A state programme that equips technical colleges and small machine shops buys about 300 floor-standing six-axis industrial robot arms a year, by framework tender. They load lathes and milling machines, two shifts a day, at 5 to 45 °C among oil mist and chips. The control cabinet is bought separately.

The programme's own fitters look after the arms, so they must be able to change motors and the backup battery on site with hand tools. No cable of the arm may run ahead of the elbow, where a chuck or door could catch it. Gripper services, 26 signal cores and one 6 mm air line, must end at the elbow. The first three axes need fixed end stops. An overrun at full speed may not cost a main member of the arm.

Bids are ranked on price: the arm should cost no more than €11,000 to build. The maker is a medium-sized machine builder with cutting, grinding, sheet-metal, welding and assembly shops. It has the trade's usual suppliers of castings, forgings, extrusions, mouldings, heat treatment and drives.

| Item | Target or limit |
|---|---|
| Payload | 12 kg |
| Reach, first axis to wrist centre | 1555 mm |
| Load moment on axes 4, 5, 6 | 35, 35, 15 N m |
| Range of axis 1 | at least ±150° |
| Top speed, axes 1–3 / 4–6 | at least 170 / 330 °/s |
| Repeatability | ±0.1 mm |
| Mass | at most 240 kg |
| Standing area of the base, with its sockets | at most 650 × 500 mm |
| Supply | three-phase 220 V, 2.04 kW |
| Tool face | ISO 9409-1-50-4-M6 |
| Floor fixing | M16 anchors |

The designer's answer:

**What the load asks of each axis**

I start at the tool. A moment of 35 N m with 12 kg means a load centre 35/(12 × 9.81) = 0.30 m from axis 5. With the tool face 146 mm from that axis, the load may hang about 151 mm beyond the face.

The reach splits into 188 mm of shoulder offset, 622 mm of upper arm and a forearm of 730 mm that stands 150 mm off the elbow axis. That forearm measures √(730² + 150²) = 745 mm, and 188 + 622 + 745 = 1555.

Stretched level, the load puts about 195 N m on axis 2. My estimated link masses add 455: upper arm 33 kg, elbow with its motors 32, forearm 7, fork and flange 5. So axis 2 must hold about 650 N m, and axis 3 about 210.

**Where the wrist motors go**

Motors in the wrist would make the drive train short. Two 2.8 kg motors moved 0.73 m forward add 40 N m to both axis 2 and axis 3, and their cables would have to pass the elbow, which the brief forbids. I put all three at the elbow, their centres within 0.2 m of its axis. The price is two long shafts inside the forearm.

A balancing spring on axis 2 is the other temptation. A 7.7 N m motor through 121:1 at 0.85 efficiency gives 790 N m, and I rate the axis at 780. That holds 650 without a spring, so the arm stays a plain serial chain.

**Iron up to the elbow, aluminium beyond it**

Welded links would need stress relief and much fitting. Die casting needs tools that 300 sets a year won't repay. Sand casting with cores gives hollow links at a modest pattern cost, and the price aim settles it.

Base, turret and upper arm are ductile iron, which is cheap and more than twice as stiff as aluminium. From the elbow on, mass costs torque. I estimate the elbow casting at 12 kg in A356. In iron with the same walls it would gain some 20 kg, or about 130 N m on axis 2, and use up the margin. So elbow housing, forearm, wrist body and fork are A356.

**The first three joints**

The harness has to rise through axis 1, so its motor can't stand on the axis. It stands 78.75 mm to the side and drives a hollow cycloidal reducer of 36.75:1 through 25 and 80 teeth of module 1.5. That gives 7.7 × 3.2 × 36.75 × 0.85 = 770 N m; I rate it at 750. I estimate the stretched, loaded arm at 100 kg m², so rated torque accelerates it at 7.5 rad/s², rotor inertia apart. The reducer's own bearings carry the arm.

Each gear of this pair is thinned by 0.04 mm. The play at the wrist is then 0.08/60/36.75 × 1555 = 0.06 mm. The pair is case-hardened 16MnCr5.

Axes 2 and 3 have solid cycloidal reducers of 121:1 with the motor coaxial. Axis 3 has a 3.2 N m motor and is rated at 325 N m against the 210 needed. The upper arm bolts straight to the outputs of both reducers, with no second bearing.

**Two shafts inside the forearm**

Each wrist motor drives a spur pair in an oil-filled case in the elbow. Axis 4 has a hollow strain-wave reducer of 50:1 there. Axis 5 is driven by a tube of 28 mm, and axis 6 by a 10 mm shaft inside it. Their reducers, 80:1 and 50:1, sit at the wrist, so backlash and wind-up in the long shafts are divided by the ratio.

The inner shaft turns at 4000 rpm at axis 6's top speed. Held only at its ends, 588 mm apart, it would whirl at about 3500 rpm. A third bearing at mid-span raises that to about 14,000.

Axis 6 still has to get from the axis 5 centre line to the tool. Mitre gears turn a cross shaft, a 15 mm toothed belt takes the drive 67 mm forward inside one fork cheek, and a second pair of mitre gears reaches the reducer. A gear train there would need an oil-tight cheek. At the peak the belt pulls 2.0 N m / 14.3 mm = 140 N, of 300 allowed.

The wrist axes are rated at 75, 44 and 25 N m against loads of 35, 35 and 15. Turning axis 4 also turns the other two trains, and axis 5 turns that of axis 6, so the controller has to compensate.

**Stops that are spent instead of castings**

The drive's peak must not mark a stop, and an overrun should ruin only something cheap. On axis 2 the peak of 1950 N m, with up to 650 from gravity, at 133 mm radius is 20 kN. A soft aluminium slug of 18 mm yields at 254 mm² × 105 MPa = 27 kN. On axis 3 the figures are 10 kN against 12 kN for a 12 mm slug. But 105 MPa is a typical value. At the guaranteed 85 this slug would yield at 9.6 kN, so its stock must be certified to 105. The slugs screw into steel plates cut by laser.

Axis 1 has a mild-steel tee between two posts of the base, with polyurethane pads. A lug on the turret lands on them at 169°. In an overrun the tee's neck bends, and the tee is replaced.

**Making the rest**

- The castings are milled on their seats and painted; the forearm's wrist end is turned. The upper arm's two pilots are cut in one set-up, so that axes 2 and 3 come out parallel.
- The wrist's spur gears are finish-hobbed in 42CrMo4 that is already quenched and tempered, so no later heat distorts the teeth.
- Shafts, bearing cartridges and bushes are turned from C45, with the seats of the fast shafts ground.
- The wrist and hub covers, connector plate and user bracket are laser-cut sheet; the bracket is also bent.
- Motors, reducers, mitre gears, belt, bearings and seals are bought. Six motors in only three frame sizes keep the spares list short.

**Cables**

Two different rectangular connectors at the back of the base keep power and encoder leads from being swapped. Nine lines pass one slack turn in the base and rise through a 47 mm tube on axis 1. Four end at the motors of axes 1 and 2. The other five go through the hollow upper arm, entering on axis 2 and leaving on axis 3. They end at a splitter and at the user bracket on the elbow. Nothing goes further forward.

**Assembly and service**

The axis 1 reducer is bolted between turret and clamp ring on the bench, and this unit goes on the base. Then come the pedestal and first motor, the shoulder reducer, the upper arm and the elbow. The three wrist wheels and both long shafts are built up on the axis 4 reducer and slid into the gear case as one unit. Forearm, wrist and fork follow, then the harness.

Every motor comes off after two plugs and four screws. The arm must be propped first, because the brake comes away with the motor, and for a wrist motor the gear case is drained. A loose prop can slip, so before release each arm must get a cradle for the wrist and steel locks that bolt across axes 2 and 3 at any angle, since a dead motor may leave the arm anywhere, and that hold twice the estimated 650 and 210 N m. Their fixing points have to be worked out, and they add to the cost. A wrist motor goes in 4.5 mm off its pilot and then moves sideways into mesh, so its pinion clears the other wheels. The connector plate pulls out 100 mm with its lines on, which brings the battery outside.

**Check against the brief**

- Payload: met up to 40 °C on estimated masses, 650 of 780 N m on axis 2 and 210 of 325 on axis 3.
- Reach: met, 1555 mm.
- Wrist moments: met by the drives, 75, 44 and 25 N m. Axis 5 has the least margin: fork and flange, 5 kg at an estimated 75 mm, add 4 N m to the load's 35, which makes 39 of 44.
- Axis 1 range: met, ±168°.
- Speed: to be tested. The motors allow 197 °/s on axes 1–3 and at least 375 at the wrist, but rated torque falls off above 148 °/s on axes 1–3 and above 225 on axis 5.
- Repeatability: to be tested. There are no encoders on the link side.
- Mass: met on estimates. My sum of the links is 210 kg, and I allow 5 for cables, oil and grease, so I state 215. The first arm must be weighed.
- Standing area: met, 545 × 420 mm over the sockets.
- Supply: voltage met, power to be tested. The motors' ratings add up to 8 kW, so 2.04 kW holds only as an average over a real cycle.
- Tool face: met. The seats of the flange's own screws reach out to 67.5 mm, past the standard's rim of 63, so the rim stands 6 mm ahead of the flange, clear of the screw heads. The eight counterbores notch it, and about two thirds of its round is left.
- Anchors: met, with eight 18 mm holes in the feet.
- End stops: to be tested. On axes 2 and 3 the peak loads are covered by the figures above, on axis 3 only with certified stock; the axis 1 stop and all overruns rest on estimates.
- Cables and services: met; they end at the elbow, in a 26-pole socket and a fitting for 6 mm air tube.
- Service with hand tools: met for the battery, missed for the motors. They come off with hand tools too, but not safely until the locks and the cradle are there.
- Oil mist, chips and two shifts at up to 45 °C: missed for the harness, whose thick lines bend too tightly to last. The rest is to be tested, and the life of reducers, bearings and belt worked out. Servo motors are commonly rated only up to 40 °C, so their maker must state the torque at 45. The orders for motors and plugs must also name a protection class, which the parts list lacks. The reducers and gear rooms have lip seals and O-rings.
- Cost: not costed, so the €11,000 isn't shown; all pieces and the assembly must be priced before release. Sand castings, three motor sizes, laser-cut plates and the missing link-side encoders serve it.

The weak spot is the harness. Its tightest bends are only about three cable diameters, in the arm's hubs, at the elbow and at the top of the axis 1 tube. Its flexing life has to be proved first. Moving cables commonly need seven diameters or more, and a worn power line can make the arm live if its earth core has broken too. A 12 mm line would need a bend radius of 84 mm, and the upper arm is only 66 mm deep, so before release the thick lines must be split into ones less than half as thick. The room for these in the hubs and the tube has to be worked out. None of these changes is in the model yet: it still lacks the split lines, the cradle, and the locks with their fixing points.

design.py (build123d, millimetres) builds the pieces and their assembly, and ends with product, the parts list, where each made piece names the folder of its shop programs. Its other words: bodies: what moves as one, the first standing still; joins: how the copies of a body hold; joints: a tree, each at 0 in the pose drawn; couples: gears, screws, belts and cables; cables: drawn only; order: each copy with the way it comes from, and how far; show: about six seconds of the product at work; stands: false if it is held, hung or bolted down; mounted: what a wall, door or bench holds; yearly: how many are made in a year; spec: the ratings, loads, sizes and flows of such a product; drives: what moves each axis; tools: tool points with their payload. Part 1 of 5:

FILE: design.py
"""Six-axis industrial robot arm: 12 kg payload, 1555 mm reach, three wrist motors behind the elbow."""

import functools
from math import acos, atan2, cos, degrees, hypot, pi, radians, sin, sqrt, tan
from typing import NamedTuple

from build123d import *


# ---------------------------------------------------------------- kinds of feature
class Bore(NamedTuple):
    """A stepped seat on the z axis of `at`: (diameter, z of its floor) from the mouth inward, with a lead-in."""
    at: Location
    mouth: float
    steps: list


class Holes(NamedTuple):
    """Holes along the z axis of `at`, from `mouth` to `end`.
    kind: clear, blind (with the drill's point), countersunk, reamed (over a deeper drilling), dowel (reamed to its end), tapped (blind) or threaded (through)."""
    at: Location
    points: list
    d: float
    mouth: float
    end: float
    kind: str = "clear"
    head: tuple = None  # counterbore or spot face: diameter, z of its floor


class Servo(NamedTuple):
    flange: float
    flange_thick: float
    body: float
    notch: float
    length: float
    cap: float
    cap_length: float
    pilot: float
    pilot_high: float
    circle: float
    screw: int
    shaft: float
    shaft_length: float
    key: float
    end_screw: int
    power_socket: tuple  # turn about the shaft, distance behind the flange, distance from the shaft
    signal_socket: tuple
    seams: tuple = ()  # between frame and end shields: distances behind the flange
    flute: float = 0  # a groove beside each corner, so far from the middle
    tail: tuple = ()  # steps of the encoder's cap: square, length
    tie_heads: tuple = ()  # heads of the screws in the rear shield: x, y


class Cycloid(NamedTuple):
    """A solid-shaft cycloidal reducer. Stations are measured from the robot's middle plane."""
    flange: float
    pilot: float
    body: float
    carrier: float
    back: float
    pilot_from: float
    seat: float
    case_points: list
    carrier_points: list
    carrier_screw: int
    dowel: list
    sleeve: float


class Grip(NamedTuple):
    """A harness clamp that hangs under z = 0 of `at`; the harness runs through it along x."""
    at: Location
    bore: float
    drop: float
    screws_at: float = 0  # along x


class Notch(NamedTuple):
    """Half of a zero mark: a slot along the x axis of `at`, from the centre of its round end outward, sunk from `face` to `floor`.
    With the joint at zero, a gauge blade drops into the notches of both links."""
    at: Location
    inner: float
    outer: float
    face: float
    floor: float


class DowelSlot(NamedTuple):
    """A short radial slot for a dowel at `point`, sunk along the z axis of `at` from `face` to `floor`. The pilot centres the joint, and the dowel only clocks it."""
    at: Location
    point: tuple
    face: float
    floor: float


class Buffer(NamedTuple):
    """A slug of soft aluminium on a threaded tail. It bears the drive's peak torque unharmed; an overrun at speed upsets it, and it is then renewed."""
    d: float
    length: float
    thread: int
    tail: float


class ArmStop(NamedTuple):
    """A steel plate in the path of a lug of the upper arm, with a buffer on each end; `faces` are the angles at which the lug lands."""
    low: float
    thick: float
    faces: tuple
    radius: float  # of the buffers
    buffer: Buffer
    bolts: list
    dowels: list
    dowel: tuple  # diameter, length, part in the casting


class Mitre(NamedTuple):
    module: float
    teeth: int
    face: float
    front: float  # from the apex
    back: float


def polar(radius, angle):
    return radius * cos(radians(angle)), radius * sin(radians(angle))


def circle_of(diameter, count, start=0.0):
    return [polar(diameter / 2, start + 360 * k / count) for k in range(count)]


def grip_threads(grip):
    return Holes(grip.at, [(grip.screws_at, side * (grip.bore / 2 + 11)) for side in (1, -1)], 5, 0, 8, "tapped")


def buffer_places(stop):
    """On the two ends of a stop plate: x away from the joint's axis, z toward the lug."""
    high = stop.thick - stop.buffer.d / 2
    return [Rot(0, 0, angle) * Plane((stop.radius, way * stop.buffer.length, high), x_dir=(1, 0, 0), z_dir=(0, -way, 0)).location for angle, way in zip(stop.faces, (1, -1))]


def dowel_seats(at, stop):
    """The dowels are driven home in the casting and shut in by blind holes in the plate; their chamfers lie past the reamed length."""
    return Holes(at, stop.dowels, stop.dowel[0], stop.low, stop.low - stop.dowel[2] + 1, "reamed")


def corners(x, y):
    return [(x, y), (-x, y), (-x, -y), (x, -y)]


# ---------------------------------------------------------------- standards
PITCH = {3: 0.5, 4: 0.7, 5: 0.8, 6: 1.0, 8: 1.25, 10: 1.5, 12: 1.75, 16: 2.0}
TAP_DRILL = {3: 2.5, 4: 3.3, 5: 4.2, 6: 5.0, 8: 6.8, 10: 8.5, 12: 10.2, 16: 14.0}
CLEAR = {3: 3.4, 4: 4.5, 5: 5.5, 6: 6.6, 8: 9.0, 10: 11.0, 12: 13.5, 16: 17.5}
CAP_HEAD = {3: (5.5, 2.5), 4: (7, 3), 5: (8.5, 4), 6: (10, 5), 8: (13, 6), 10: (16, 8), 12: (18, 10), 16: (24, 14)}  # ISO 4762: head, key
BUTTON_HEAD = {3: (5.7, 1.65, 2), 4: (7.6, 2.2, 2.5), 5: (9.5, 2.75, 3)}  # ISO 7380: head, height, key
BEARINGS = {"698": (8, 19, 6, 11.5), "6700": (10, 15, 4, 11.7), "6800": (10, 19, 5, 12.9), "63800": (10, 19, 7, 12.9), "6900": (10, 22, 6, 13.8), "6805": (25, 37, 7, 28.8),
            "6205": (25, 52, 15, 33.6), "6806": (30, 42, 7, 33.8), "6807": (35, 47, 7, 38.8), "6813": (65, 85, 10, 71.5)}  # bore, outside, width, top of the inner ring
SUNK_HEAD = {3: (6.72, 7), 5: (11.2, 11.5)}  # ISO 10642: head, countersink
lead_in, edge_break, drill_point = 0.5, 0.3, 0.3
pilot_play = 0.04
bearing_fit = 0.005
HOUSING = {size: outside - 2 * bearing_fit for size, (_, outside, *_) in BEARINGS.items()}  # M7
SLIDING = {size: outside + 0.02 for size, (_, outside, *_) in BEARINGS.items()}  # H7
draft = 1.2
slope = tan(radians(draft))
stock, core_print = 3, 30
fixing_d, fixing_deep = 13, 6  # seats in which the fixture's screws lie under a face that is to be cut
dowel_d, dowel_length = 6, 12
dowel_slot_length, dowel_slot_width, dowel_slot_deep = 8, dowel_d + 0.02, 7
shim_thick, end_washer, end_gap = 0.5, (3.2, 12, 1), 0.3  # DIN 988, chosen from 0.2 to 0.8 on assembly; a shaft ends short of the washer
notch_width = 4  # the zero notches and pin hole
KEYS = {2: (1.2, 1.0), 5: (3.0, 2.3), 6: (3.5, 2.8)}  # DIN 6885 A: depth in the shaft and in the hub
key_size, key_length = 2, 8  # in the wrist; the thin hollow shafts take the same small key

# ---------------------------------------------------------------- axes and pose
shoulder_offset, shoulder_height = 188, 465
arm_length = 622
elbow_offset = 150
forearm_length = 730
tool_length = 146
lean, pitch, bend = 28.5, 32, 89
# The upright arm is taken as -90, and the square forearm as 180
shoulder_range, shoulder_zero, elbow_range, elbow_zero = (-170, 75), -90, (40, 265), 180

# Side frames have x ahead, y up and z toward the robot's right; roll frames have z ahead.
HERE = Location()
FLIP = Rot(180, 0, 0)
AHEAD = Rot(0, 90, 0)
UPWARD = Rot(-90, 0, 0)  # z along y
ACROSS = Plane.YZ.location  # z along x
SHOULDER = Plane((-shoulder_offset, 0, shoulder_height), x_dir=(-1, 0, 0), z_dir=(0, 1, 0)).location
ARM = SHOULDER * Rot(0, 0, lean)
ARM_TIP = Pos(0, arm_length)
ELBOW = ARM * ARM_TIP * Rot(0, 0, pitch - lean)
ROLL = Pos(0, elbow_offset) * AHEAD
FOREARM = ELBOW * ROLL
WRIST = ELBOW * Pos(forearm_length, elbow_offset)
FORK = WRIST * Rot(0, 0, -bend)
TOOL = FORK * AHEAD

# ---------------------------------------------------------------- bought drives
LARGE = Servo(130, 14, 122, 43, 211, 64, 32, 110, 5, 145, 8, 22, 55, 6, 6, (0, 110, 73), (270, 185, 61))
MEDIUM = Servo(90, 10, 84, 28, 184, 50, 38, 80, 3, 100, 6, 16, 40, 5, 6, (0, 100, 42), (0, 140, 42), seams=(20, 165), tie_heads=(36, 22))
SMALL = Servo(80, 8, 78, 25, 146, 46, 40, 70, 3, 90, 6, 14, 30, 5, 4, (0, 81, 49), (0, 131, 47), seams=(16, 104), flute=21, tail=((64, 7), (55, 14)))
power_plug, signal_plug = (28, 25, 23), (18, 16, 12)  # diameter, height, thread
end_thread = 14

# The reducers have the diameters and masses of sizes 100C, 80E, 40E, 32 and 20; their hole patterns are as ordered from their maker
output_face, cycloid_flange, cycloid_rim = 104, 16, 98
SHOULDER_GEAR = Cycloid(222, 190, 170, 160, 24, 50, 70, circle_of(206, 16, 11.25), circle_of(124, 12, 15), 10, [(0, 62)], 34)
ELBOW_GEAR = Cycloid(190, 160, 146, 130, 32, 54, 72, circle_of(175, 12, 15), circle_of(90, 10, 0), 8, [(0, 45)], 32)
input_tip, input_teeth_from, input_shank = 98, 84, 20
swivel_face, swivel_seat, swivel_flange_top, swivel_top = 174, 200, 222, 243
swivel_flange, swivel_pilot, swivel_carrier, swivel_hollow = 250, 199, 180, 71
swivel_case_points = [polar(116.5, a) for a in (204, 216, 228, 312, 324, 336, 348, 0, 12, 24, 60, 72, 84, 96)]
swivel_corner_point = [polar(116.5, 192)]  # hard by the upright
swivel_under_points = [polar(116.5, a) for a in (48, 120, 144, 168, 252, 276, 300)]  # under the upright and the pedestal, screwed from below
swivel_case_dowel = [polar(116.5, 36)]
swivel_carrier_points, swivel_dowel = circle_of(140, 9), [polar(70, 20)]
swivel_drain, drain_d, drain_ring = (-70, 0), 6, (8, 1.5)  # the grease leaves through the carrier and the deck
roll_seat, roll_flange_top, roll_face = 168, 180, 206
roll_flange, roll_pilot, roll_nose, roll_output, roll_input, roll_hollow = 147, 110, 125, 116, 38, 30
roll_case_points, roll_output_points, roll_dowel = circle_of(136, 12, 15), circle_of(104, 8, 22.5), [(0, 52)]
wave_flange, wave_pilot, wave_flange_thick, wave_length, wave_boss, wave_shoulder = 90, 70, 8, 37, 30, 8
wave_case_points, wave_output_points = circle_of(80, 8, 22.5), circle_of(58, 8, 22.5)

# ---------------------------------------------------------------- base
base_half, foot_corner, foot_side, foot_high = 210, 178, 103, 27
sill_half, sill_low, sill_top = 196, 6, 22
bell_half, bell_corner, bell_top_radius = 174, 112, 152
base_parting, base_wall, deck, deck_under = 16, 9, 178, 158
box_half, box_flare_from, box_flare_to, box_flare_half, box_end, box_top = 105, 224, 252, 138, 302, 172
window_half, window_low, window_top = 110, 36, 152
bell_blend = 8
post_from, post_to, post_inner, post_outer, post_top, post_corner, post_edge = 220, 278, 52, 78, 230, 7, 5
# The stop of J1 is a tee of mild steel. Its neck bears the drive's peak of 12 kN unharmed. An overrun at top speed with full load (690 J)
# bends it over by some 22 mm at about 30 kN, well under what the turret's lug bears, and it is then renewed
stop_from, stop_shoulder, stop_top, stop_neck_from, stop_neck_halves = 168, 212, 220, 218, (8, 12)
stop_key_from, stop_to, stop_half, stop_key_corner, stop_fillet = 256, 286, 42, 9, 11
stop_key_play = 0.1  # all round the crossbar in its pocket
stop_angle, pad_thick, pad_from, pad_length, pad_high = 11, 8, 169, 41, 22  # the turret's lug lands flat on a pad at 169 degrees
pad_screw_radius, pad_screw_height = 203, 209
stop_points = [((stop_key_from + stop_to) / 2, side * 27) for side in (1, -1)]
stop_foot, stop_neck_low, stop_boss_low = deck - 11, deck + 2, 152  # its crossbar is keyed into the roof, over a boss
stop_slot = [(x, y, stop_key_corner) for x, y in ((stop_key_from, -stop_half), (stop_to, -stop_half), (stop_to, stop_half), (stop_key_from, stop_half))]
stop_rib_half, stop_boss_from, stop_boss_end, stop_boss_half, stop_boss_top = 31, 244, 297, 56, deck - 1
tube_clear = 100
foot_points = [p for a, b in ((195, 152), (152, 195)) for p in corners(a, b)]
plate_thick, gasket_thick, gasket_fitted, plate_half, plate_low, plate_top = 4, 2, 1.6, 131, 20, 168
PLATE = Plane((box_end, 0, 0), x_dir=(0, 1, 0), z_dir=(1, 0, 0)).location
plate_points = [(u, v) for u in (-121, 121) for v in (30, 94, 158)]
BASE_PILOT = Bore(HERE, deck, [(swivel_carrier, swivel_face), (tube_clear, deck_under - 2)])
BASE_BOLTS = Holes(HERE, swivel_carrier_points, CLEAR[12], deck_under - 2, swivel_face, head=(22, deck_under + 2))
BASE_DOWEL = DowelSlot(HERE, *swivel_dowel, swivel_face, swivel_face - dowel_slot_deep)
ANCHOR_HOLES = Holes(HERE, foot_points, 18, 0, foot_high)  # for M16 anchors
FLOOR_DOWELS = Holes(HERE, corners(183, 183), 8, 0, foot_high, "reamed")
JACK_HOLES = Holes(HERE, corners(162, 162), 10, 0, foot_high, "threaded")
STOP_THREADS = Holes(HERE, stop_points, 12, stop_foot, stop_boss_low - 1, "threaded")
BELL_FRONT = Rot(0, 0, 180) * AHEAD
drain_height = 166
DRAIN_PLUG, BELL_PLUG = [Holes(Pos(0, 0, z) * BELL_FRONT, [(0, 0)], d, face + 3, face - 12, "tapped") for z, d, face in ((drain_height, 10, 152), (44, 8, 169.5))]
DRAIN_WAY = Holes(DRAIN_PLUG.at, [(0, 0)], TAP_DRILL[10], DRAIN_PLUG.mouth, -swivel_drain[0] - drain_d / 2, "blind")
DRAIN_DROP = Holes(HERE, [swivel_drain], drain_d, swivel_face, drain_height, "blind")
BASE_NOTCH = Notch(Rot(0, 0, 90), bell_top_radius - 3, bell_top_radius + 6, deck, deck - 4)
BASE_GRIP, grip_foot = Grip(Pos(135, 0, box_top - base_wall), 48, 36), 5
BASE_EARTH = Holes(BASE_GRIP.at, [(-5, 65)], 6, 0, 9, "tapped")
PLATE_THREADS = Holes(PLATE, plate_points, 6, 0, -10, "tapped")

ring_radius, ring_low = 154, 180
SWIVEL_SEAL = (swivel_carrier, 210, 15)
RING_SEAT = Bore(HERE, ring_low, [(SWIVEL_SEAL[1], ring_low + SWIVEL_SEAL[2]), (swivel_pilot, swivel_seat)])
RING_THREADS = Holes(HERE, swivel_case_points + swivel_corner_point, 10, ring_low, swivel_seat, "threaded")
RING_BOLTS = Holes(HERE, swivel_under_points, CLEAR[10], ring_low, swivel_seat, head=(18, ring_low + 11))
RING_DOWEL = DowelSlot(HERE, *swivel_case_dowel, swivel_seat, swivel_seat - dowel_slot_deep)
RING_NOTCH = BASE_NOTCH._replace(face=ring_low, floor=ring_low + 4)

tube_d, tube_bore, tube_flange, tube_flange_thick, tube_top = 55, 47, 96, 5, 288
tube_points = circle_of(85, 4, 45)
bush_bore, bush_lip, bush_length = 42, 3, 12  # a liner in each mouth
tube_low = swivel_face - tube_flange_thick
TUBE_HOLES = Holes(HERE, tube_points, CLEAR[4], tube_low, swivel_face)

# ---------------------------------------------------------------- turret
disc_radius, disc_low, disc_top, disc_edge, disc_under = 158, 225, 287, 9, 267
skirt_low, apron_top, apron_front = swivel_seat + 0.5, 248, 184
shoulder_radius, sweep_radius, upright_near, upright_far, upright_wall = 118, 150, -12, 100, 12
upright_root = 12  # the front wall flares into the apron, inside and on its near edge
dish_radius, shoulder_motor_face, shoulder_floor, upright_web = 106, -3, 18, 86
turret_relief = 268
lug_to, lug_half, lug_root = 196, 15, 10  # it grows out of the skirt and the apron
swivel_module, swivel_pinion_teeth, swivel_wheel_teeth = 1.5, 25, 80
swivel_motor_angle = 260
SWIVEL_DRIVE = Pos(*polar(swivel_module * (swivel_pinion_teeth + swivel_wheel_teeth) / 2, swivel_motor_angle))
wheel_low, wheel_top, wheel_bore = 249, 263, 68
wheel_points = circle_of(88, 6)
bearing_low = 265
TUBE_SEAL, tube_seal_top = (tube_d, 72, 7), 283
pedestal_low, pedestal_d, pedestal_bore, pedestal_plate, swivel_motor_face = 284, 92, SLIDING["6807"], 16, 351
pedestal_spigot, pedestal_foot, pinion_bearing_low, pinion_way = 56, 273, 275, 44  # the spigot carries the pinion's bearing
pedestal_points = circle_of(72, 4, swivel_motor_angle + 45)
bolt_seat = 284
TURRET_SEAT = Bore(HERE, swivel_flange_top, [(swivel_pilot, swivel_top + 1)])
# The load on the 6813 stands still against the turret, so its outer ring slides in, and only its inner ring is pressed.
TURRET_HUB = Bore(HERE, disc_under, [(SLIDING["6813"], bearing_low + 10), (TUBE_SEAL[1], tube_seal_top), (tube_d + 3, disc_top + 2)])
TURRET_BOLTS = Holes(HERE, swivel_case_points, CLEAR[10], disc_top + 1, swivel_flange_top, head=(20, bolt_seat))
TURRET_CORNER_BOLT = TURRET_BOLTS._replace(points=swivel_corner_point, head=(22, bolt_seat))
TURRET_THREADS = Holes(HERE, swivel_under_points, 10, swivel_flange_top, swivel_flange_top + 22, "tapped")
TURRET_DOWEL = DowelSlot(HERE, *swivel_case_dowel, swivel_flange_top, swivel_flange_top + dowel_slot_deep)
PEDESTAL_SEAT = Bore(SWIVEL_DRIVE, pedestal_low, [(pedestal_spigot, pedestal_foot - 1), (pinion_way, swivel_top + 1)])
PEDESTAL_THREADS = Holes(SWIVEL_DRIVE, pedestal_points, 8, pedestal_low, pedestal_low - 14, "tapped")
SHOULDER_SEAT = Bore(SHOULDER, upright_far, [(SHOULDER_GEAR.flange + 2, SHOULDER_GEAR.seat), (SHOULDER_GEAR.pilot, SHOULDER_GEAR.pilot_from - 1)])
SHOULDER_THREADS = Holes(SHOULDER, SHOULDER_GEAR.case_points, 8, SHOULDER_GEAR.seat, SHOULDER_GEAR.seat - 16, "tapped")
SHOULDER_PILOT = Bore(SHOULDER, shoulder_motor_face, [(LARGE.pilot, shoulder_floor + 1)])
SHOULDER_MOTOR_THREADS = Holes(SHOULDER, circle_of(LARGE.circle, 4, 45), 8, shoulder_motor_face, shoulder_motor_face + 13, "tapped")
TURRET_GRIP = Grip(Pos(shoulder_radius - shoulder_offset, 0, 355) * Rot(0, 0, 90 + draft) * Pos(69) * UPWARD, 31, 36)
SWIVEL_PLUGS = Holes(HERE, [polar(82, 214), polar(82, 40)], 8, disc_top + 2, disc_under, "threaded")
mark_spread = 4.4
ZERO_MARKS = [Holes(SHOULDER * Pos(0, 0, 62) * Rot(0, 0, side * mark_spread) * AHEAD, [(0, 0)], 4, shoulder_radius, shoulder_radius - 9, "tapped") for side in (1, -1)]
TURRET_NOTCH = Notch(SHOULDER * Rot(0, 0, 90), shoulder_radius - 9, shoulder_radius + 3, upright_far, upright_far - 16)
SHOULDER_PLUGS = Holes(SHOULDER, circle_of(164, 2, 90), 8, shoulder_motor_face, shoulder_floor + 1, "threaded")

pedestal_ring = (84, 1.5)
PEDESTAL_PILOT = Bore(HERE, swivel_motor_face, [(LARGE.pilot, swivel_motor_face - 6), (pedestal_bore, pedestal_foot)])
PEDESTAL_BOLTS = Holes(HERE, pedestal_points, CLEAR[8], swivel_motor_face - 6, pedestal_low, head=(15, pedestal_low + 38))
PEDESTAL_MOTOR_THREADS = Holes(HERE, circle_of(LARGE.circle, 4, 45), 8, swivel_motor_face, swivel_motor_face - pedestal_plate, "threaded")
PEDESTAL_SIDE = Pos(0, 0, 297) * Rot(0, 0, swivel_motor_angle) * AHEAD
PEDESTAL_PLUG = Holes(PEDESTAL_SIDE, [(0, 0)], 10, pedestal_d / 2, pedestal_bore / 2 - 1, "threaded", (18, pedestal_d / 2 - 2))
lead_screws_low = 2  # the clamp's screws stand below the plate's middle, so that their threads pass under the pilot's recess
LEAD_GRIP = Grip(Plane((17.5, LARGE.flange / 2, swivel_motor_face - pedestal_plate / 2), x_dir=(0, 0, 1), z_dir=(0, -1, 0)).location, 28, 18, -lead_screws_low)

# ---------------------------------------------------------------- upper arm
arm_near, arm_parting, arm_shoulder, arm_far, arm_wall = 114, 126, 168, 180, 7
arm_root_radius, arm_tip_radius = 107, 80
arm_front_edge = [(88, 140), (76, 310), (71, 460)]
arm_rear_edge = [(-101, 135), (-82, 230), (-66, 315), (-59, 410), (-69, 510)]
arm_insets = [(arm_near, 10), (arm_parting, 0), (arm_shoulder, 9), (arm_far, 20)]
hub_face, hub_seat, lid_face, lid_thick, grommet_hole = output_face - 3, 122, 181, 2, 56
root_opening, tip_opening, lid_rim = 146, 110, 12
port_d, port_core, port_ledge, port_cover_thick = 85, 69, 130, 5
port_mouth = port_d - 2 * stock  # cored, so that the port's ring freezes with the wall
PORT = Pos(-4, 302)
root_swell = (120, 148, 103)  # radii of its crest and its foot, crest
shoulder_lug, elbow_lug = (122, 144, 79, 99, 83), (108, 127, 238, 302, 99)  # radii, angles, top
ARM_NOTCHES = [Notch(at * Rot(0, 0, angle), inner - 4, outer + 4, top, top + deep) for at, angle, deep, (inner, outer, *_, top) in ((HERE, 90, 6, shoulder_lug), (ARM_TIP, 270, 4, elbow_lug))]
mark_pad, mark_height = (14, 141), 135  # half its width, top
ARM_MARKS = Holes(Pos(0, 0, mark_height) * AHEAD, [(0, side * round(arm_root_radius * sin(radians(mark_spread)))) for side in (1, -1)], 4, arm_root_radius + 1, arm_root_radius - 11, "threaded")
ROOT_SEAT = Bore(HERE, hub_face, [(SHOULDER_GEAR.carrier, output_face)])
TIP_SEAT = Bore(ARM_TIP, hub_face, [(ELBOW_GEAR.carrier, output_face)])
ROOT_BOLTS = Holes(HERE, SHOULDER_GEAR.carrier_points, CLEAR[10], hub_seat + 2, output_face, head=(20, hub_seat))
TIP_BOLTS = Holes(ARM_TIP, ELBOW_GEAR.carrier_points, CLEAR[8], hub_seat + 2, output_face, head=(16, hub_seat))
ARM_FIXINGS = [Holes(at, points, fixing_d, output_face, output_face + fixing_deep, "blind")
               for at, points in ((HERE, ROOT_BOLTS.points[1::3]), (ARM_TIP, [TIP_BOLTS.points[k] for k in (1, 4, 6, 9)]))]
ROOT_DOWEL = DowelSlot(HERE, *SHOULDER_GEAR.dowel, output_face, output_face + dowel_slot_deep)
TIP_DOWEL = DowelSlot(ARM_TIP, *ELBOW_GEAR.dowel, output_face, output_face + dowel_slot_deep)
SLOT_FIXINGS = [Holes(slot.at, [slot.point], CLEAR[5], slot.face, hub_seat + 2) for slot in (ROOT_DOWEL, TIP_DOWEL)]  # for the fixture's screws
ROOT_LID_THREADS = Holes(HERE, circle_of(root_opening + lid_rim + 2, 4, 45), 4, lid_face, lid_face - 7.5, "tapped")
TIP_LID_THREADS = Holes(ARM_TIP, circle_of(tip_opening + lid_rim + 2, 4, 45), 4, lid_face, lid_face - 7.5, "tapped")
clamp_points, clamp_size = [(-22, 0), (22, 0)], (58, 20, 38)
CLAMP_HOLES = Holes(PORT, clamp_points, CLEAR[5], arm_far, arm_far - arm_wall)
ARM_GRIP = Grip(PORT * Pos(0, 0, CLAMP_HOLES.end) * Rot(0, 0, 90), 31, 20)
PORT_SEAT = Bore(PORT, arm_near, [(port_d, port_ledge)])
PORT_THREADS = Holes(PORT, circle_of((port_d + port_core) / 2, 4, 45), 3, port_ledge, port_ledge + 5, "threaded")

# The stops of J2 and J3, on the far side; a lug lands on its buffer just past the end of the range
# A buffer of J2 yields from 27 kN and takes 590 J in 14.5 mm, at 57 kN in the end; one of J3 from 12 kN, and 130 J in 8 mm at 22 kN.
overrun, seat_rim = 1.5, 13
stop_dowel_play = 0.1  # the plates are reamed so far over their dowels, so that both go in
SHOULDER_STOP = ArmStop(upright_far - 20, 20, (shoulder_lug[3] + shoulder_zero - shoulder_range[0] + overrun, 360 + shoulder_lug[2] + shoulder_zero - shoulder_range[1] - overrun),
                        sum(shoulder_lug[:2]) / 2, Buffer(18, 36, 8, 12), [(-108, -72), (-94, -128), (-62, -124)], [(-94, -100), (-94, -156)], (16, 32, 18))
ELBOW_STOP = ArmStop(96, 15, (elbow_lug[3] + elbow_range[1] - elbow_zero + overrun - 360, elbow_lug[2] + elbow_range[0] - elbow_zero - overrun),
                     sum(elbow_lug[:2]) / 2, Buffer(12, 24, 6, 10), [(88, 100), (140, 110)], [(108, 113), (141, 73)], (12, 28, 17))
lug_way_radius, lug_way_wide, stop_web = 138, 38, 24  # the milled way of the shoulder's lug, in which its plate lies, and the web under it
shoulder_heel = [(-146, -72, 20), (-112, -172, 8), (-76, -172, 8)]
heel_room = [(x, y, 12) for x, y in ((-135, -85), (-135, -175), (-73, -175), (-5, -134))]
SHOULDER_STOP_THREADS = Holes(SHOULDER, SHOULDER_STOP.bolts, 8, SHOULDER_STOP.low, SHOULDER_STOP.low - 15.5, "tapped")
ELBOW_STOP_THREADS = Holes(HERE, ELBOW_STOP.bolts, 8, ELBOW_STOP.low, ELBOW_STOP.low - 15.5, "tapped")
SHOULDER_STOP_DOWELS, ELBOW_STOP_DOWELS = dowel_seats(SHOULDER, SHOULDER_STOP), dowel_seats(HERE, ELBOW_STOP)

# ---------------------------------------------------------------- elbow housing
elbow_radius, elbow_parting, elbow_far, elbow_boss, elbow_motor_face, elbow_floor = 101, 28, ELBOW_STOP.low, 76, 10, 29
case_rear, case_front, case_near, case_low, case_top, case_chamfer = 77, 160, -88, 56, 244, 16
case_rear_wall, case_front_wall, case_wall, case_far_wall = 16, 12, 12, 24  # the far wall carries the stop
case_roof = 14  # the bracket's threads end in it, over the oil
cheek_wall, cheek_toe, collar_radius = 20, 40, 84
wrist_module, gear_width = 1.5, 10
# Pinion and wheel; they dip in oil. The long drive shaft is geared down to 4000 rpm, and the belt steps up again.
wrist_teeth = {"roll": (36, 36), "bend": (36, 36), "twist": (29, 36)}
motor_angles = {"roll": 53, "bend": -53, "twist": 180}  # about the forearm, from the near side
motor_points = {k: polar(wrist_module * sum(wrist_teeth[k]) / 2, a) for k, a in motor_angles.items()}
motor_turns = {"roll": 90, "bend": 0, "twist": 90}
motor_shift = 4.5  # a motor goes in so far off its pilot, outward: its pinion clears the other wheels, and then moves sideways into mesh
gear_stations = {"twist": 96, "bend": 112, "roll": 134}
wrist_motor_points = [(x + u, y + v) for x, y in motor_points.values() for u, v in circle_of(SMALL.circle, 4, 45)]
ELBOW_SEAT = Bore(HERE, elbow_far, [(ELBOW_GEAR.flange + 2, ELBOW_GEAR.seat), (ELBOW_GEAR.pilot, ELBOW_GEAR.pilot_from - 1)])
ELBOW_THREADS = Holes(HERE, ELBOW_GEAR.case_points, 8, ELBOW_GEAR.seat, ELBOW_GEAR.seat - 16, "tapped")
ELBOW_PILOT = Bore(HERE, elbow_motor_face, [(MEDIUM.pilot, elbow_floor + 1)])
ELBOW_MOTOR_THREADS = Holes(HERE, circle_of(MEDIUM.circle, 4, 45), MEDIUM.screw, elbow_motor_face, elbow_motor_face + 11.5, "tapped")
ELBOW_FIXING = Holes(HERE, [(0, -60), (-60, 0)], fixing_d, elbow_motor_face, elbow_motor_face + fixing_deep, "blind")
ELBOW_PLUGS = Holes(HERE, ELBOW_FIXING.points, 8, ELBOW_FIXING.end, elbow_floor + 1, "threaded")
ROLL_SEAT = Bore(ROLL, roll_seat, [(roll_pilot, case_front - case_front_wall - 2)])
# Four of the reducer's threads run on into the oil room, for the fixture's screws. Each is shut from inside by a plug of its own
ROLL_FIXING = Holes(ROLL, [roll_case_points[k] for k in (1, 5, 6, 10)], 5, roll_seat, case_front - case_front_wall - 1, "threaded")
ROLL_THREADS = Holes(ROLL, [p for p in roll_case_points if p not in ROLL_FIXING.points], 5, roll_seat, roll_seat - 10, "tapped")
WRIST_PILOTS = [Bore(ROLL * Pos(*p), case_rear, [(SMALL.pilot, case_rear + case_rear_wall + 2)]) for p in motor_points.values()]
WRIST_MOTOR_THREADS = Holes(ROLL, wrist_motor_points, 6, case_rear, case_rear + 9.5, "tapped")
CASE_PLUG = Holes(HERE, [(121, 184)], 10, case_near, case_near + case_wall, "threaded", (17, case_near + 2))
CASE_DRAIN = Holes(ROLL, [(-58, -73)], 10, case_front, case_front - case_front_wall - 1, "threaded")
ELBOW_NOTCH = Notch(Rot(0, 0, 270), elbow_radius - 8, elbow_radius + 3, elbow_far, elbow_far - 4)
COLLAR_NOTCH = Notch(ROLL * Rot(0, 0, 180), collar_radius - 6, collar_radius + 4, roll_seat, roll_seat - 4)
CASE_ROOF = Pos(0, case_top) * UPWARD
bracket_front, bracket_rear, bracket_half, bracket_high, bracket_thick, bracket_foot = 156, 80, 50, 48, 2, 16
BRACKET_THREADS = Holes(CASE_ROOF, [(x, y) for x in (bracket_rear + 11.5, bracket_front - 11.5) for y in (-40, 40)], 4, 0, -7.5, "tapped")
SPLITTER = Pos(118, 200, elbow_far)
SPLITTER_THREADS = Holes(SPLITTER, [(-30, 18), (30, 18)], 4, 0, -7.5, "tapped")
ELBOW_GRIP = Grip(Pos(118, 140, elbow_far) * Rot(0, 0, 90) * FLIP, 31, 42)

# ---------------------------------------------------------------- forearm (stations from the elbow axis)
skirt_from, skirt_to, skirt_radius, skirt_bore = 169, 208, 79, 149
root_to, root_radii = 246, (66, 62)
tube_radii, forearm_wall = (44, 35), 6
neck_flange_from, neck_joint, neck_flange_radius, neck_pilot, neck_spigot = 609, 624, 52, 52, 5
tube_core, neck_core_end = 2 * (tube_radii[0] - forearm_wall), 38
forearm_pads, pad_d, pad_top = (352, 470), 20, 47
neck_points, neck_dowel = circle_of(89, 8, 22.5), [(0, 44)]
ROLL_SEAL, roll_seal_low = (roll_nose, 145, 12), roll_face - 18
SKIRT_SEAT = Bore(HERE, skirt_from, [(skirt_bore, roll_seal_low), (ROLL_SEAL[1], roll_seal_low + ROLL_SEAL[2]), (roll_output, roll_face)])
output_ring, output_groove = (roll_output, 1.5), (roll_face - 3, 2, 1.1)  # in the pilot, between the oil and the screws; middle, width, depth
SKIRT_NOTCH = Notch(Rot(0, 0, 180), skirt_bore / 2 - 3, skirt_radius + 4, skirt_from, skirt_from + 4)
FOREARM_BOLTS = Holes(HERE, roll_output_points, CLEAR[5], root_to, roll_face, "countersunk", (SUNK_HEAD[5][1], root_to - 6))
FOREARM_ROOT_DOWEL = DowelSlot(HERE, *roll_dowel, roll_face, roll_face + dowel_slot_deep)
NECK_BOLTS = Holes(HERE, neck_points, CLEAR[5], neck_flange_from - 2, neck_joint, "countersunk", (SUNK_HEAD[5][1], neck_flange_from + 4.5))
NECK_DOWEL = Holes(HERE, neck_dowel, dowel_d, neck_joint, neck_joint - 8, "dowel")
PAD_THREADS = Holes(UPWARD, [(0, -f) for f in forearm_pads], 5, pad_top, pad_top - 6, "tapped")

# ---------------------------------------------------------------- wrist
drum_radius, drum_near, drum_far, drum_room = 45, -44, 36, 58
neck_radii, neck_flange_thick, neck_bearing = (32, 36), 10, 34.5
neck_core, trunnion_core = 44, 32
neck_length = forearm_length - neck_joint
BEND_MITRE, TWIST_MITRE = Mitre(1.5, 30, 7, 18.5, 27.5), Mitre(1.25, 20, 5, 9.5, 18.5)
HOLLOW_HUB, TWIST_HUB = (34, BEND_MITRE.back, neck_bearing - shim_thick), (12.5, TWIST_MITRE.back - 1, TWIST_MITRE.back)  # diameter, from, to
twist_shoulder = TWIST_MITRE.back + shim_thick  # a shim behind each mitre gear sets its mesh
NECK_SEAT = Bore(AHEAD, -neck_length, [(SLIDING["6205"], -neck_bearing), (48, -10)])
neck_ring = (58, 1.5)
NECK_THREADS = Holes(AHEAD, neck_points, 5, -neck_length, neck_flange_thick - neck_length + 1, "threaded")
NECK_PIN = DowelSlot(AHEAD, *neck_dowel, -neck_length, dowel_slot_deep - neck_length)
BEND_SEAT = Bore(HERE, drum_far, [(wave_pilot, drum_far - 5)])
BEND_THREADS = Holes(HERE, wave_case_points, 4, drum_far, drum_far - 9.5, "tapped")
# A cap nips the outer ring of the trunnion's bearing against its shoulder, and shuts the drum with a lip seal; the inner ring floats on the cartridge
trunnion_cap_d, trunnion_cap_face, trunnion_cap_seat, trunnion_bearing_low, drum_floor = 62, drum_near - 1, drum_near + 2, drum_near + 4.5, drum_near + 16
TRUNNION_SEAL, trunnion_seal_low = (30, 37, 4), trunnion_cap_face + 1
TRUNNION_SEAT = Bore(HERE, drum_near, [(trunnion_cap_d + 0.5, trunnion_cap_seat), (HOUSING["6806"], trunnion_bearing_low + BEARINGS["6806"][2]), (38, drum_floor + 3)])
TRUNNION_THREADS = Holes(HERE, circle_of(52, 4, 45), 3, trunnion_cap_seat, trunnion_cap_seat + 6.5, "tapped")
TRUNNION_CAP_HOLES = Holes(HERE, TRUNNION_THREADS.points, CLEAR[3], trunnion_cap_face, trunnion_cap_seat, "countersunk", (SUNK_HEAD[3][1], trunnion_cap_face))
DRUM_PLUGS = [Holes(Pos(0, 0, 14) * Rot(0, 0, angle) * AHEAD, [(0, 0)], 6, drum_radius, drum_room / 2 - 1, "threaded") for angle in (90, 270)]  # grease in and out
bend_pin = [(0, -36)]  # with J5 at zero a pin passes through the cheek into the drum
DRUM_PIN = Holes(HERE, bend_pin, notch_width, drum_near, drum_near + 6, "reamed")

barrel_radius, barrel_back, barrel_from, barrel_to, nose_radius, nose_end = 56, 48.5, 66, 114, 50, 120
twist_seat, cross_offset, barrel_seam, seam_deep = 94, 67, 91, 1.2
twist_face = twist_seat + wave_length
cheek_inner, cheek_face, cheek_radius, cheek_knee, cheek_end, cheek_end_half = -47.5, -79, 42, 52, 88, 29
far_cheek_inner, far_cheek_face, far_cheek_radius = 38, 56, 56
belt_floor, belt_room, belt_end_room, cover_thick = -55, 24, 17.5, 3
cover_points = [(x, s * y) for x, y in ((-34, 15), (25, 30), (75, 24)) for s in (1, -1)]
cartridge_d, cartridge_nose, cartridge_collar, cartridge_thick, cartridge_tongue = 30, -twist_shoulder, 34, 4, (25, 22)
cartridge_ring, cartridge_groove = (27, 1.5), (trunnion_bearing_low + 3.5, 2, 1.2)  # middle, width, depth
cartridge_points = [(19.5, 6.5), (19.5, -6.5)]
UPPER_CROSS, LOWER_CROSS = HERE, Pos(cross_offset) * Rot(0, 0, 180)
# The belt may pull 300 N; the peak of J6 asks 140 of it.
pulley_teeth, belt_pitch, belt_width, pulley_from, pulley_to = (30, 24), 3, 15, -60, -78
pulley_recess, pulley_floor = 14, pulley_to + 3  # for the end screw and its washer
pulley_radii = [teeth * belt_pitch / (2 * pi) - 0.38 for teeth in pulley_teeth]  # GT3, 3 mm pitch
# The idler's roller runs on the belt's back. Its bush turns about its screw, and so takes up 1.1 more or less of the belt's 219.
idler_screw_place, idler_throw, idler_head = (35, 14.7), 1.5, (11, 3.5)  # head: across flats, height
roller_d, roller_wide, belt_back = 24, belt_width + 1, 1.25
IDLER = Pos(*idler_screw_place) * Pos(-idler_throw)
IDLER_THREAD = Holes(HERE, [idler_screw_place], 4, belt_floor, cheek_inner + 1, "threaded")
TWIST_SEAT = Bore(AHEAD, nose_end, [(wave_flange, twist_seat), (wave_pilot, twist_seat - 5)])
TWIST_THREADS = Holes(AHEAD, wave_case_points, 4, twist_seat, twist_seat - 9.5, "tapped")
BARREL_PLUGS = [Holes(AHEAD * Pos(0, 0, 80) * Rot(0, 0, angle) * AHEAD, [(0, 0)], 6, barrel_radius, barrel_radius - 8, "tapped") for angle in (135, 225)]  # grease in and out
BARREL_WAYS = [plug._replace(d=TAP_DRILL[6], end=18, kind="clear") for plug in BARREL_PLUGS]
CHEEK_PIN = Holes(HERE, bend_pin, notch_width, cheek_face, cheek_inner + 1, "reamed")
NOSE_NOTCH = Notch(AHEAD * Rot(0, 0, 180), nose_radius - 0.5, nose_radius + 5, nose_end, nose_end - 4)
BEND_SEAL = (wave_flange, 100, 6)  # in the far cheek, on the reducer's flange
CARTRIDGE_SEATS = [Bore(UPPER_CROSS, belt_floor, [(cartridge_d, cheek_inner + 1)]), Bore(LOWER_CROSS, belt_floor, [(cartridge_d, -8)])]
CARTRIDGE_THREADS = [Holes(UPPER_CROSS, cartridge_points, 3, belt_floor, cheek_inner + 1, "threaded"),
                     Holes(LOWER_CROSS, cartridge_points, 3, belt_floor, cheek_inner + 1, "threaded")]
COVER_THREADS = Holes(HERE, cover_points, 3, cheek_face, cheek_face + 7, "tapped")
CAP_SEAT = Bore(HERE, far_cheek_face, [(wave_flange + 2, far_cheek_inner - 1)])
cap_points = circle_of(102, 12, 15)
CAP_THREADS = Holes(HERE, cap_points, 4, far_cheek_face, far_cheek_face - 8.5, "tapped")
bend_face = drum_far + wave_length
cap_rim_top, cap_top = far_cheek_face + 5, bend_face + 7
CAP_RIM_HOLES = Holes(HERE, cap_points, CLEAR[4], cap_rim_top, far_cheek_face)
CAP_HUB_HOLES = Holes(HERE, wave_output_points, CLEAR[5], cap_top, bend_face)
flange_d, flange_from = 96, nose_end + 1.5
flange_rim, flange_step = 63, tool_length - 6  # the rim of ISO 9409-1-50-4-M6 stands ahead of the flange's own screws
FLANGE_BOLTS = Holes(HERE, wave_output_points, CLEAR[5], tool_length, twist_face, head=(9.5, twist_face + 3.5))
FLANGE_THREADS = Holes(HERE, circle_of(50, 4, 45), 6, tool_length, twist_face, "threaded")  # ISO 9409-1-50-4-M6
FLANGE_DOWEL = Holes(HERE, [(25, 0)], dowel_d, tool_length, twist_face - 1, "reamed")  # ISO 9409-1-50-4-M6
FLANGE_RIM_THREAD = Holes(HERE, [polar(42, 15)], 4, flange_step, flange_step - 8, "tapped")
flange_recess = (31.5, 6)  # ISO 9409-1-50-4-M6
FLANGE_NOTCH = Notch(Rot(0, 0, 180), flange_d / 2 - 1, flange_d / 2 + 4, flange_step, flange_from - 0.5)
TWIST_SEAL = (wave_pilot, wave_flange, 10)

# The shafts in the forearm
# Each is held lengthwise at the wrist, next to its mitre gear, and floats at the elbow. A third bearing halves the shaft's span, so that it whirls only above 13000 rpm.
drive_tube_d, drive_tube_bore, tube_journal, journal, stub = 28, 18, 25, 10, 8
slip = 0.02
wheel_seat, gear_seat, stub_seat, bearing_seat, drive_shaft_d = stub + 0.015, stub - slip, stub + bearing_fit, journal + bearing_fit, journal - slip
tube_seat, tube_stub = tube_journal + 2 * bearing_fit, tube_journal - slip
SEAL_RACE = (tube_journal, 30, 17)  # a hardened ring behind the tube's front bearing
drive_tube_from, drive_tube_to = gear_stations["bend"], forearm_length - BEND_MITRE.front
drive_shaft_from, drive_shaft_to = gear_stations["twist"], forearm_length - TWIST_MITRE.front - end_gap
SHAFT_SEAL, OIL_SEAL, NECK_SEAL = (journal, 19, 5), (tube_journal, 37, 5), (SEAL_RACE[1], 42, 7)  # round the shaft and the tube at the gear case, and round the tube at the wrist
oil_seal_low, sleeve_bore = roll_face - 15, 40

# ---------------------------------------------------------------- connector plate
# The motors' connector has pins and the encoders' is shorter and has sockets, so that neither lead fits the other.
CONNECTORS = {"power": ((-45, 124), 82, 103), "signal": ((-45, 64), 60, 83)}  # sizes 16 B and 10 B: place, length of the cut-out, screws apart
connector_cutout, connector_screws, connector_back = 35, 32, 22  # across
user_place, air_place, earth_place = (42, 124), (34, 64), (34, 90)
user_hole, air_hole = 22, 12
board_place, board_size, board_points, standoff = (82, 70), (44, 56), corners(17, 23), 8
board_inlet, board_outlet = (-5.5, -17), (0, 17)
pack_place, pack_points = (84, 126), [(0, 17), (0, -17)]


# ---------------------------------------------------------------- modelling steps
def plane_of(at, z=0.0):
    return Plane(at * Pos(0, 0, z))


def outline(points, plane=Plane.XY):
    """A polygon; a third number rounds that corner."""
    with BuildSketch(plane) as sketch:
        Polygon(*[p[:2] for p in points], align=None)
        for x, y, *radius in points:
            if radius:
                fillet(sketch.vertices().sort_by_distance((x, y, 0))[0], radius[0])
    return sketch.sketch


def turn(profile, at=HERE, mode=Mode.ADD):
    """Revolves (radius, z) points about the z axis of `at`."""
    frame = Plane(at)
    section = outline(profile, Plane(frame.origin, x_dir=frame.x_dir, z_dir=-frame.y_dir))
    revolve(section, Axis(frame.origin, frame.z_dir), mode=mode)


def inset_outline(points, inset):
    """The same polygon with every side moved inward."""
    spots = [Vector(*p[:2]) for p in points]
    sense = 1 if sum(a.cross(b).Z for a, b in zip(spots, spots[1:] + spots[:1])) > 0 else -1
    moved = []
    for k, (x, y, *radius) in enumerate(points):
        a, b = (spots[k] - spots[k - 1]).normalized(), (spots[(k + 1) % len(spots)] - spots[k]).normalized()
        shift = Vector(-a.Y - b.Y, a.X + b.X) * (sense * inset / (1 + a.dot(b)))
        moved.append((x + shift.X, y + shift.Y, *[max(r - inset * (1 if sense * a.cross(b).Z > 0 else -1), 1) for r in radius]))
    return moved


def prism(points, start, end, at=HERE, mode=Mode.ADD, taper=0.0):
    section = outline(points, plane_of(at, start))
    if taper:
        loft([section, outline(inset_outline(points, abs(end - start) * tan(radians(taper))), plane_of(at, end))], ruled=True, mode=mode)
    else:
        extrude(section, amount=end - start, dir=Plane(at).z_dir, mode=mode)


def drafted(points, low, parting, high, at=HERE):
    """A cast prism that narrows both ways from the parting."""
    for end in (low, high):
        if end != parting:
            prism(points, parting, end, at, taper=draft)


def roofed(low, top, at=HERE, reach=200):
    """Trims the ends of a casting that is parted at y = 0, so that they slope away from the parting."""
    fall = reach * slope
    prism([(0, top), (reach, top - fall), (reach, low + fall), (0, low), (-reach, low + fall), (-reach, top - fall)], -reach, reach, at * ACROSS, Mode.INTERSECT)


def rods(points, d, start, end, at=HERE, mode=Mode.ADD):
    with Locations(plane_of(at, (start + end) / 2)):
        with Locations(*points):
            Cylinder(d / 2, abs(end - start), mode=mode)


def disc(d, start, end, at=HERE, mode=Mode.ADD):
    rods([(0, 0)], d, start, end, at, mode)


def block(x0, x1, y0, y1, z0, z1, at=HERE, mode=Mode.ADD):
    with Locations(at * Pos((x0 + x1) / 2, (y0 + y1) / 2, (z0 + z1) / 2)):
        Box(abs(x1 - x0), abs(y1 - y0), abs(z1 - z0), mode=mode)


def rounded_box(x, y, radius):
    return [(*p, radius) for p in corners(x, y)]


def mirrored(half):
    """A closed outline from its half at +y."""
    return half + [(p[0], -p[1], *p[2:]) for p in reversed(half) if p[1]]


def inward(feature):
    end = feature.steps[0][1] if isinstance(feature, Bore) else feature.end
    return 1 if end > feature.mouth else -1


def led_in(seat):
    """For each step, whether its mouth is chamfered: the first, and those behind a wide shoulder."""
    return [True] + [outer - inner >= 10 for (outer, _), (inner, _) in zip(seat.steps, seat.steps[1:])]


def bore(*seats):
    for seat in seats:
        way, z = inward(seat), seat.mouth
        profile = [(0, z - way), (seat.steps[0][0] / 2 + lead_in + 1, z - way)]
        for (d, floor), chamfered in zip(seat.steps, led_in(seat)):
            profile += [(d / 2 + lead_in, z)] * (chamfered and z != seat.mouth) + [(d / 2, z + way * lead_in * chamfered), (d / 2, floor)]
            z = floor
        turn(profile + [(0, z)], seat.at, Mode.SUBTRACT)


def drill_end(holes):
    """Where the drill's full diameter ends: past a blind thread or a reamed length."""
    extra = 3 * PITCH[holes.d] if holes.kind == "tapped" else 1 if holes.kind == "reamed" else 0
    return holes.end + inward(holes) * extra


def drill(*patterns):
    for holes in patterns:
        rods(holes.points, holes.d, holes.mouth, holes.end, holes.at, Mode.SUBTRACT)
        if holes.kind in ("tapped", "reamed"):
            pilot = TAP_DRILL[holes.d] if holes.kind == "tapped" else holes.d - 0.2
            rods(holes.points, pilot, holes.end, drill_end(holes), holes.at, Mode.SUBTRACT)
        if holes.head:
            rods(holes.points, holes.head[0], holes.mouth - inward(holes) * stock, holes.head[1], holes.at, Mode.SUBTRACT)
        if holes.kind == "blind":
            for point in holes.points:
                turn([(0, holes.end), (holes.d / 2, holes.end), (0, holes.end + inward(holes) * drill_point * holes.d)], holes.at * Pos(*point), Mode.SUBTRACT)
        if holes.kind == "countersunk":
            wide, seat = holes.head
            for point in holes.points:
                turn([(0, seat), (wide / 2, seat), (0, seat + inward(holes) * wide / 2)], holes.at * Pos(*point), Mode.SUBTRACT)


def notch(*marks):
    for mark in marks:
        way = 1 if mark.floor > mark.face else -1
        with BuildSketch(plane_of(mark.at, mark.face - way)) as sketch:
            with Locations(((mark.inner + mark.outer) / 2, 0)):
                SlotCenterToCenter(mark.outer - mark.inner, notch_width)
        extrude(sketch.sketch, amount=abs(mark.floor - mark.face) + 1, dir=Plane(mark.at).z_dir * way, mode=Mode.SUBTRACT)


def slot_frame(slot):
    """On the dowel's axis, with x away from the joint's."""
    return slot.at * Pos(*slot.point) * Rot(0, 0, degrees(atan2(slot.point[1], slot.point[0])))


def dowel_slot(*slots):
    for slot in slots:
        with BuildSketch(plane_of(slot_frame(slot), slot.face)) as sketch:
            SlotOverall(dowel_slot_length, dowel_slot_width)
        extrude(sketch.sketch, amount=slot.floor - slot.face, dir=Plane(slot.at).z_dir, mode=Mode.SUBTRACT)


def chamfered_hole(d, low, high):
    turn([(0, low), (d / 2 + edge_break, low), (d / 2, low + edge_break), (d / 2, high - edge_break), (d / 2 + edge_break, high), (0, high)], mode=Mode.SUBTRACT)

def spigot(d, start, end):
    """Profile points of a pilot from its root to its chamfered end; the play comes off the pilot."""
    radius, way = (d - pilot_play) / 2, 1 if end > start else -1
    return [(radius, start), (radius, end - way * lead_in), (radius - lead_in, end)]


def tangent_point(point, radius, side):
    """Where a line from the point touches a circle about the origin."""
    return polar(radius, degrees(atan2(point[1], point[0]) + side * acos(radius / hypot(*point))))


def sector(inner, outer, start, end, plane):
    with BuildSketch(plane) as sketch:
        with BuildLine():
            ThreePointArc(*[polar(outer, a) for a in (start, (start + end) / 2, end)])
            ThreePointArc(*[polar(inner, a) for a in (start, (start + end) / 2, end)])
            Line(polar(inner, start), polar(outer, start))
            Line(polar(inner, end), polar(outer, end))
        make_face()
    return sketch.sketch


def half_tooth(radius, module, teeth, backlash):
    """Half the angle of a 20 degree involute tooth at that radius."""
    involute = lambda a: tan(a) - a
    base = module * teeth / 2 * cos(radians(20))
    return degrees((pi * module / 2 - backlash) / (module * teeth) + involute(radians(20)) - involute(acos(min(base / radius, 1))))


def spur_outline(module, teeth, plane, backlash):
    """Involute teeth, one of them on +x."""
    root, tip = module * (teeth / 2 - 1.25), module * (teeth / 2 + 1)
    radii = [root + (tip - root) * k / 6 for k in range(7)]
    flank = lambda k, side: [Vector(polar(r, 360 * k / teeth + side * half_tooth(r, module, teeth, backlash))) for r in radii]
    edges = []
    for k in range(teeth):
        rising, falling = flank(k, -1), flank(k, 1)[::-1]
        edges += [Edge.make_spline(rising), Edge.make_line(rising[-1], falling[0]), Edge.make_spline(falling), Edge.make_line(falling[-1], flank(k + 1, -1)[0])]
    return plane * Face(Wire(edges))


def keyway_top(shaft, width):
    return shaft / 2 + KEYS[width][1]


def keyway(shaft, width, start, end):
    block(0, keyway_top(shaft, width), -width / 2, width / 2, start, end, mode=Mode.SUBTRACT)


def fitted_key(shaft, width, start, end):
    """The key that a bought shaft comes with."""
    block(0, keyway_top(shaft, width) - 0.3, -width / 2 + 0.01, width / 2 - 0.01, start, end)


def key_frame(shaft, station):
    """On the floor of a key seat at +x of a shaft: x along the shaft, z outward."""
    return Pos(shaft / 2 - KEYS[key_size][0], 0, station) * AHEAD


def key_seat(shaft, station):
    with BuildSketch(Plane(key_frame(shaft, station))) as sketch:
        SlotOverall(key_length, key_size)
    extrude(sketch.sketch, amount=key_size, mode=Mode.SUBTRACT)


def groove_size(ring):
    """Mean radius, half width and depth for an O-ring (bore, cord): squeezed 24%, filled 76%."""
    return (ring[0] + ring[1]) / 2, 0.68 * ring[1], 0.76 * ring[1]


def ring_groove(ring, z, way, at=HERE):
    """A face groove, sunk from z."""
    middle, half, depth = groove_size(ring)
    turn([(middle - half, z), (middle + half, z), (middle + half, z + way * depth), (middle - half, z + way * depth)], at, Mode.SUBTRACT)


# ---------------------------------------------------------------- base
def bell_outline(inset, z):
    """The bell runs from a rounded square on the sill to a circle under the deck."""
    share = (z - sill_top) / (deck - sill_top)
    half = bell_half + (bell_top_radius - bell_half) * share - inset
    return rounded_box(half, half, bell_corner + (bell_top_radius - 4 - bell_corner) * share - inset)


def bell_sections(inset, low, high):
    return [outline(bell_outline(inset, z), Plane.XY.offset(z)) for z in (low, high)]


def box_outline(inset, end):
    return mirrored([(100, box_half - inset), (box_flare_from + inset, box_half - inset, 20 + inset),
                     (box_flare_to + inset / 2, box_flare_half - inset, 18 - inset), (end, box_flare_half - inset)])


@functools.cache
def base_casting():
    with BuildPart() as part:
        loft(bell_sections(0, base_parting, deck + stock), ruled=True)
        loft([outline(bell_outline(-bell_blend * out, sill_top + bell_blend * up), Plane.XY.offset(sill_top + bell_blend * up)) for out, up in ((1, -0.05), (0.3, 0.3), (-0.05, 1.1))])
        drafted([p for x, y in corners(1, 1) for p in [(x * sill_half, y * 150), (x * 150, y * sill_half)][::x * y]], sill_low, base_parting, sill_top)
        foot = [(foot_side - 18, sill_half - 3), (foot_side, base_half, 4), (foot_corner, base_half, 4), (base_half, foot_corner, 4),
                (base_half, foot_side, 4), (sill_half - 3, foot_side - 18), (140, foot_side - 18), (foot_side - 18, 140)]
        for angle in range(0, 360, 90):
            drafted(foot, -stock, base_parting, foot_high, Rot(0, 0, angle))
        drafted(box_outline(0, box_end + 2 * stock), base_parting, base_parting, box_top)
        for side in (1, -1):
            with BuildPart():
                drafted([(x, side * y, post_corner) for x, y in ((post_from, post_inner), (post_to, post_inner), (post_to, post_outer), (post_from, post_outer))], box_top, box_top, post_top)
                fillet(edges().group_by(Axis.Z)[-1], post_edge)
        drafted(mirrored([(140, stop_rib_half), (stop_boss_from, stop_rib_half, 5), (stop_boss_from, stop_boss_half), (stop_boss_end, stop_boss_half, 5)]), box_top, box_top, stop_boss_top)
    return part.part


@functools.cache
def base_core():
    with BuildPart() as part:
        loft(bell_sections(base_wall, base_parting, deck_under), ruled=True)
        prism(bell_outline(base_wall, base_parting), base_parting, -core_print, taper=2 * draft)
        prism(box_outline(base_wall + 1, box_end - 16), base_parting + base_wall, box_top - base_wall, taper=draft)
        prism(mirrored([(stop_boss_from, stop_half + 6, 6), (box_end, stop_half + 6)]), box_top, stop_boss_low, mode=Mode.SUBTRACT, taper=draft)
        prism([(u, v, 14) for u, v in ((-window_half, window_low), (window_half, window_low), (window_half, window_top), (-window_half, window_top))],
              -20, core_print, PLATE)
        turn([(0, deck_under), (tube_clear / 2 - stock, deck_under), (tube_clear / 2 - stock - 1.5, deck + core_print), (0, deck + core_print)])
    return part.part


def make_base():
    with BuildPart() as part:
        add(base_casting())
        add(base_core(), mode=Mode.SUBTRACT)
        block(-base_half - 9, base_half + 9, -base_half - 9, base_half + 9, -9, 0, mode=Mode.SUBTRACT)
        disc(2 * ring_radius + 20, deck, deck + 9, mode=Mode.SUBTRACT)
        prism(stop_slot, stop_foot, deck, mode=Mode.SUBTRACT)
        block(-150, 150, 0, deck, 0, 12, PLATE, Mode.SUBTRACT)
        bore(BASE_PILOT)
        dowel_slot(BASE_DOWEL)
        drill(BASE_BOLTS, ANCHOR_HOLES, FLOOR_DOWELS, JACK_HOLES, STOP_THREADS, grip_threads(BASE_GRIP), BASE_EARTH, PLATE_THREADS)
        drill(BELL_PLUG, DRAIN_PLUG, DRAIN_WAY, DRAIN_DROP)
        notch(BASE_NOTCH)
    return part.part


# ---------------------------------------------------------------- turret
def upright_outline(inset, z, low):
    """The shoulder ring on its S-shaped front wall and straight rear wall, in the shoulder's frame."""
    front, rear = apron_front - shoulder_offset, -shoulder_radius
    sweep = Vector(front + sweep_radius, -sqrt((shoulder_radius + sweep_radius) ** 2 - (front + sweep_radius) ** 2))
    radius = shoulder_radius - inset
    meet = sweep.normalized() * radius
    knee = Vector(front - inset, sweep.Y)
    middle = sweep + ((meet - sweep).normalized() + (knee - sweep).normalized()).normalized() * (sweep_radius + inset)
    floor = min(low - shoulder_height, sweep.Y - 1)
    with BuildSketch(plane_of(SHOULDER, z)) as sketch:
        with BuildLine():
            ThreePointArc((rear + inset, 0), (0, radius), meet)
            ThreePointArc(meet, middle, knee)
            Polyline(knee, (knee.X, floor), (rear + inset, floor), (rear + inset, 0))
        make_face()
    return sketch.sketch
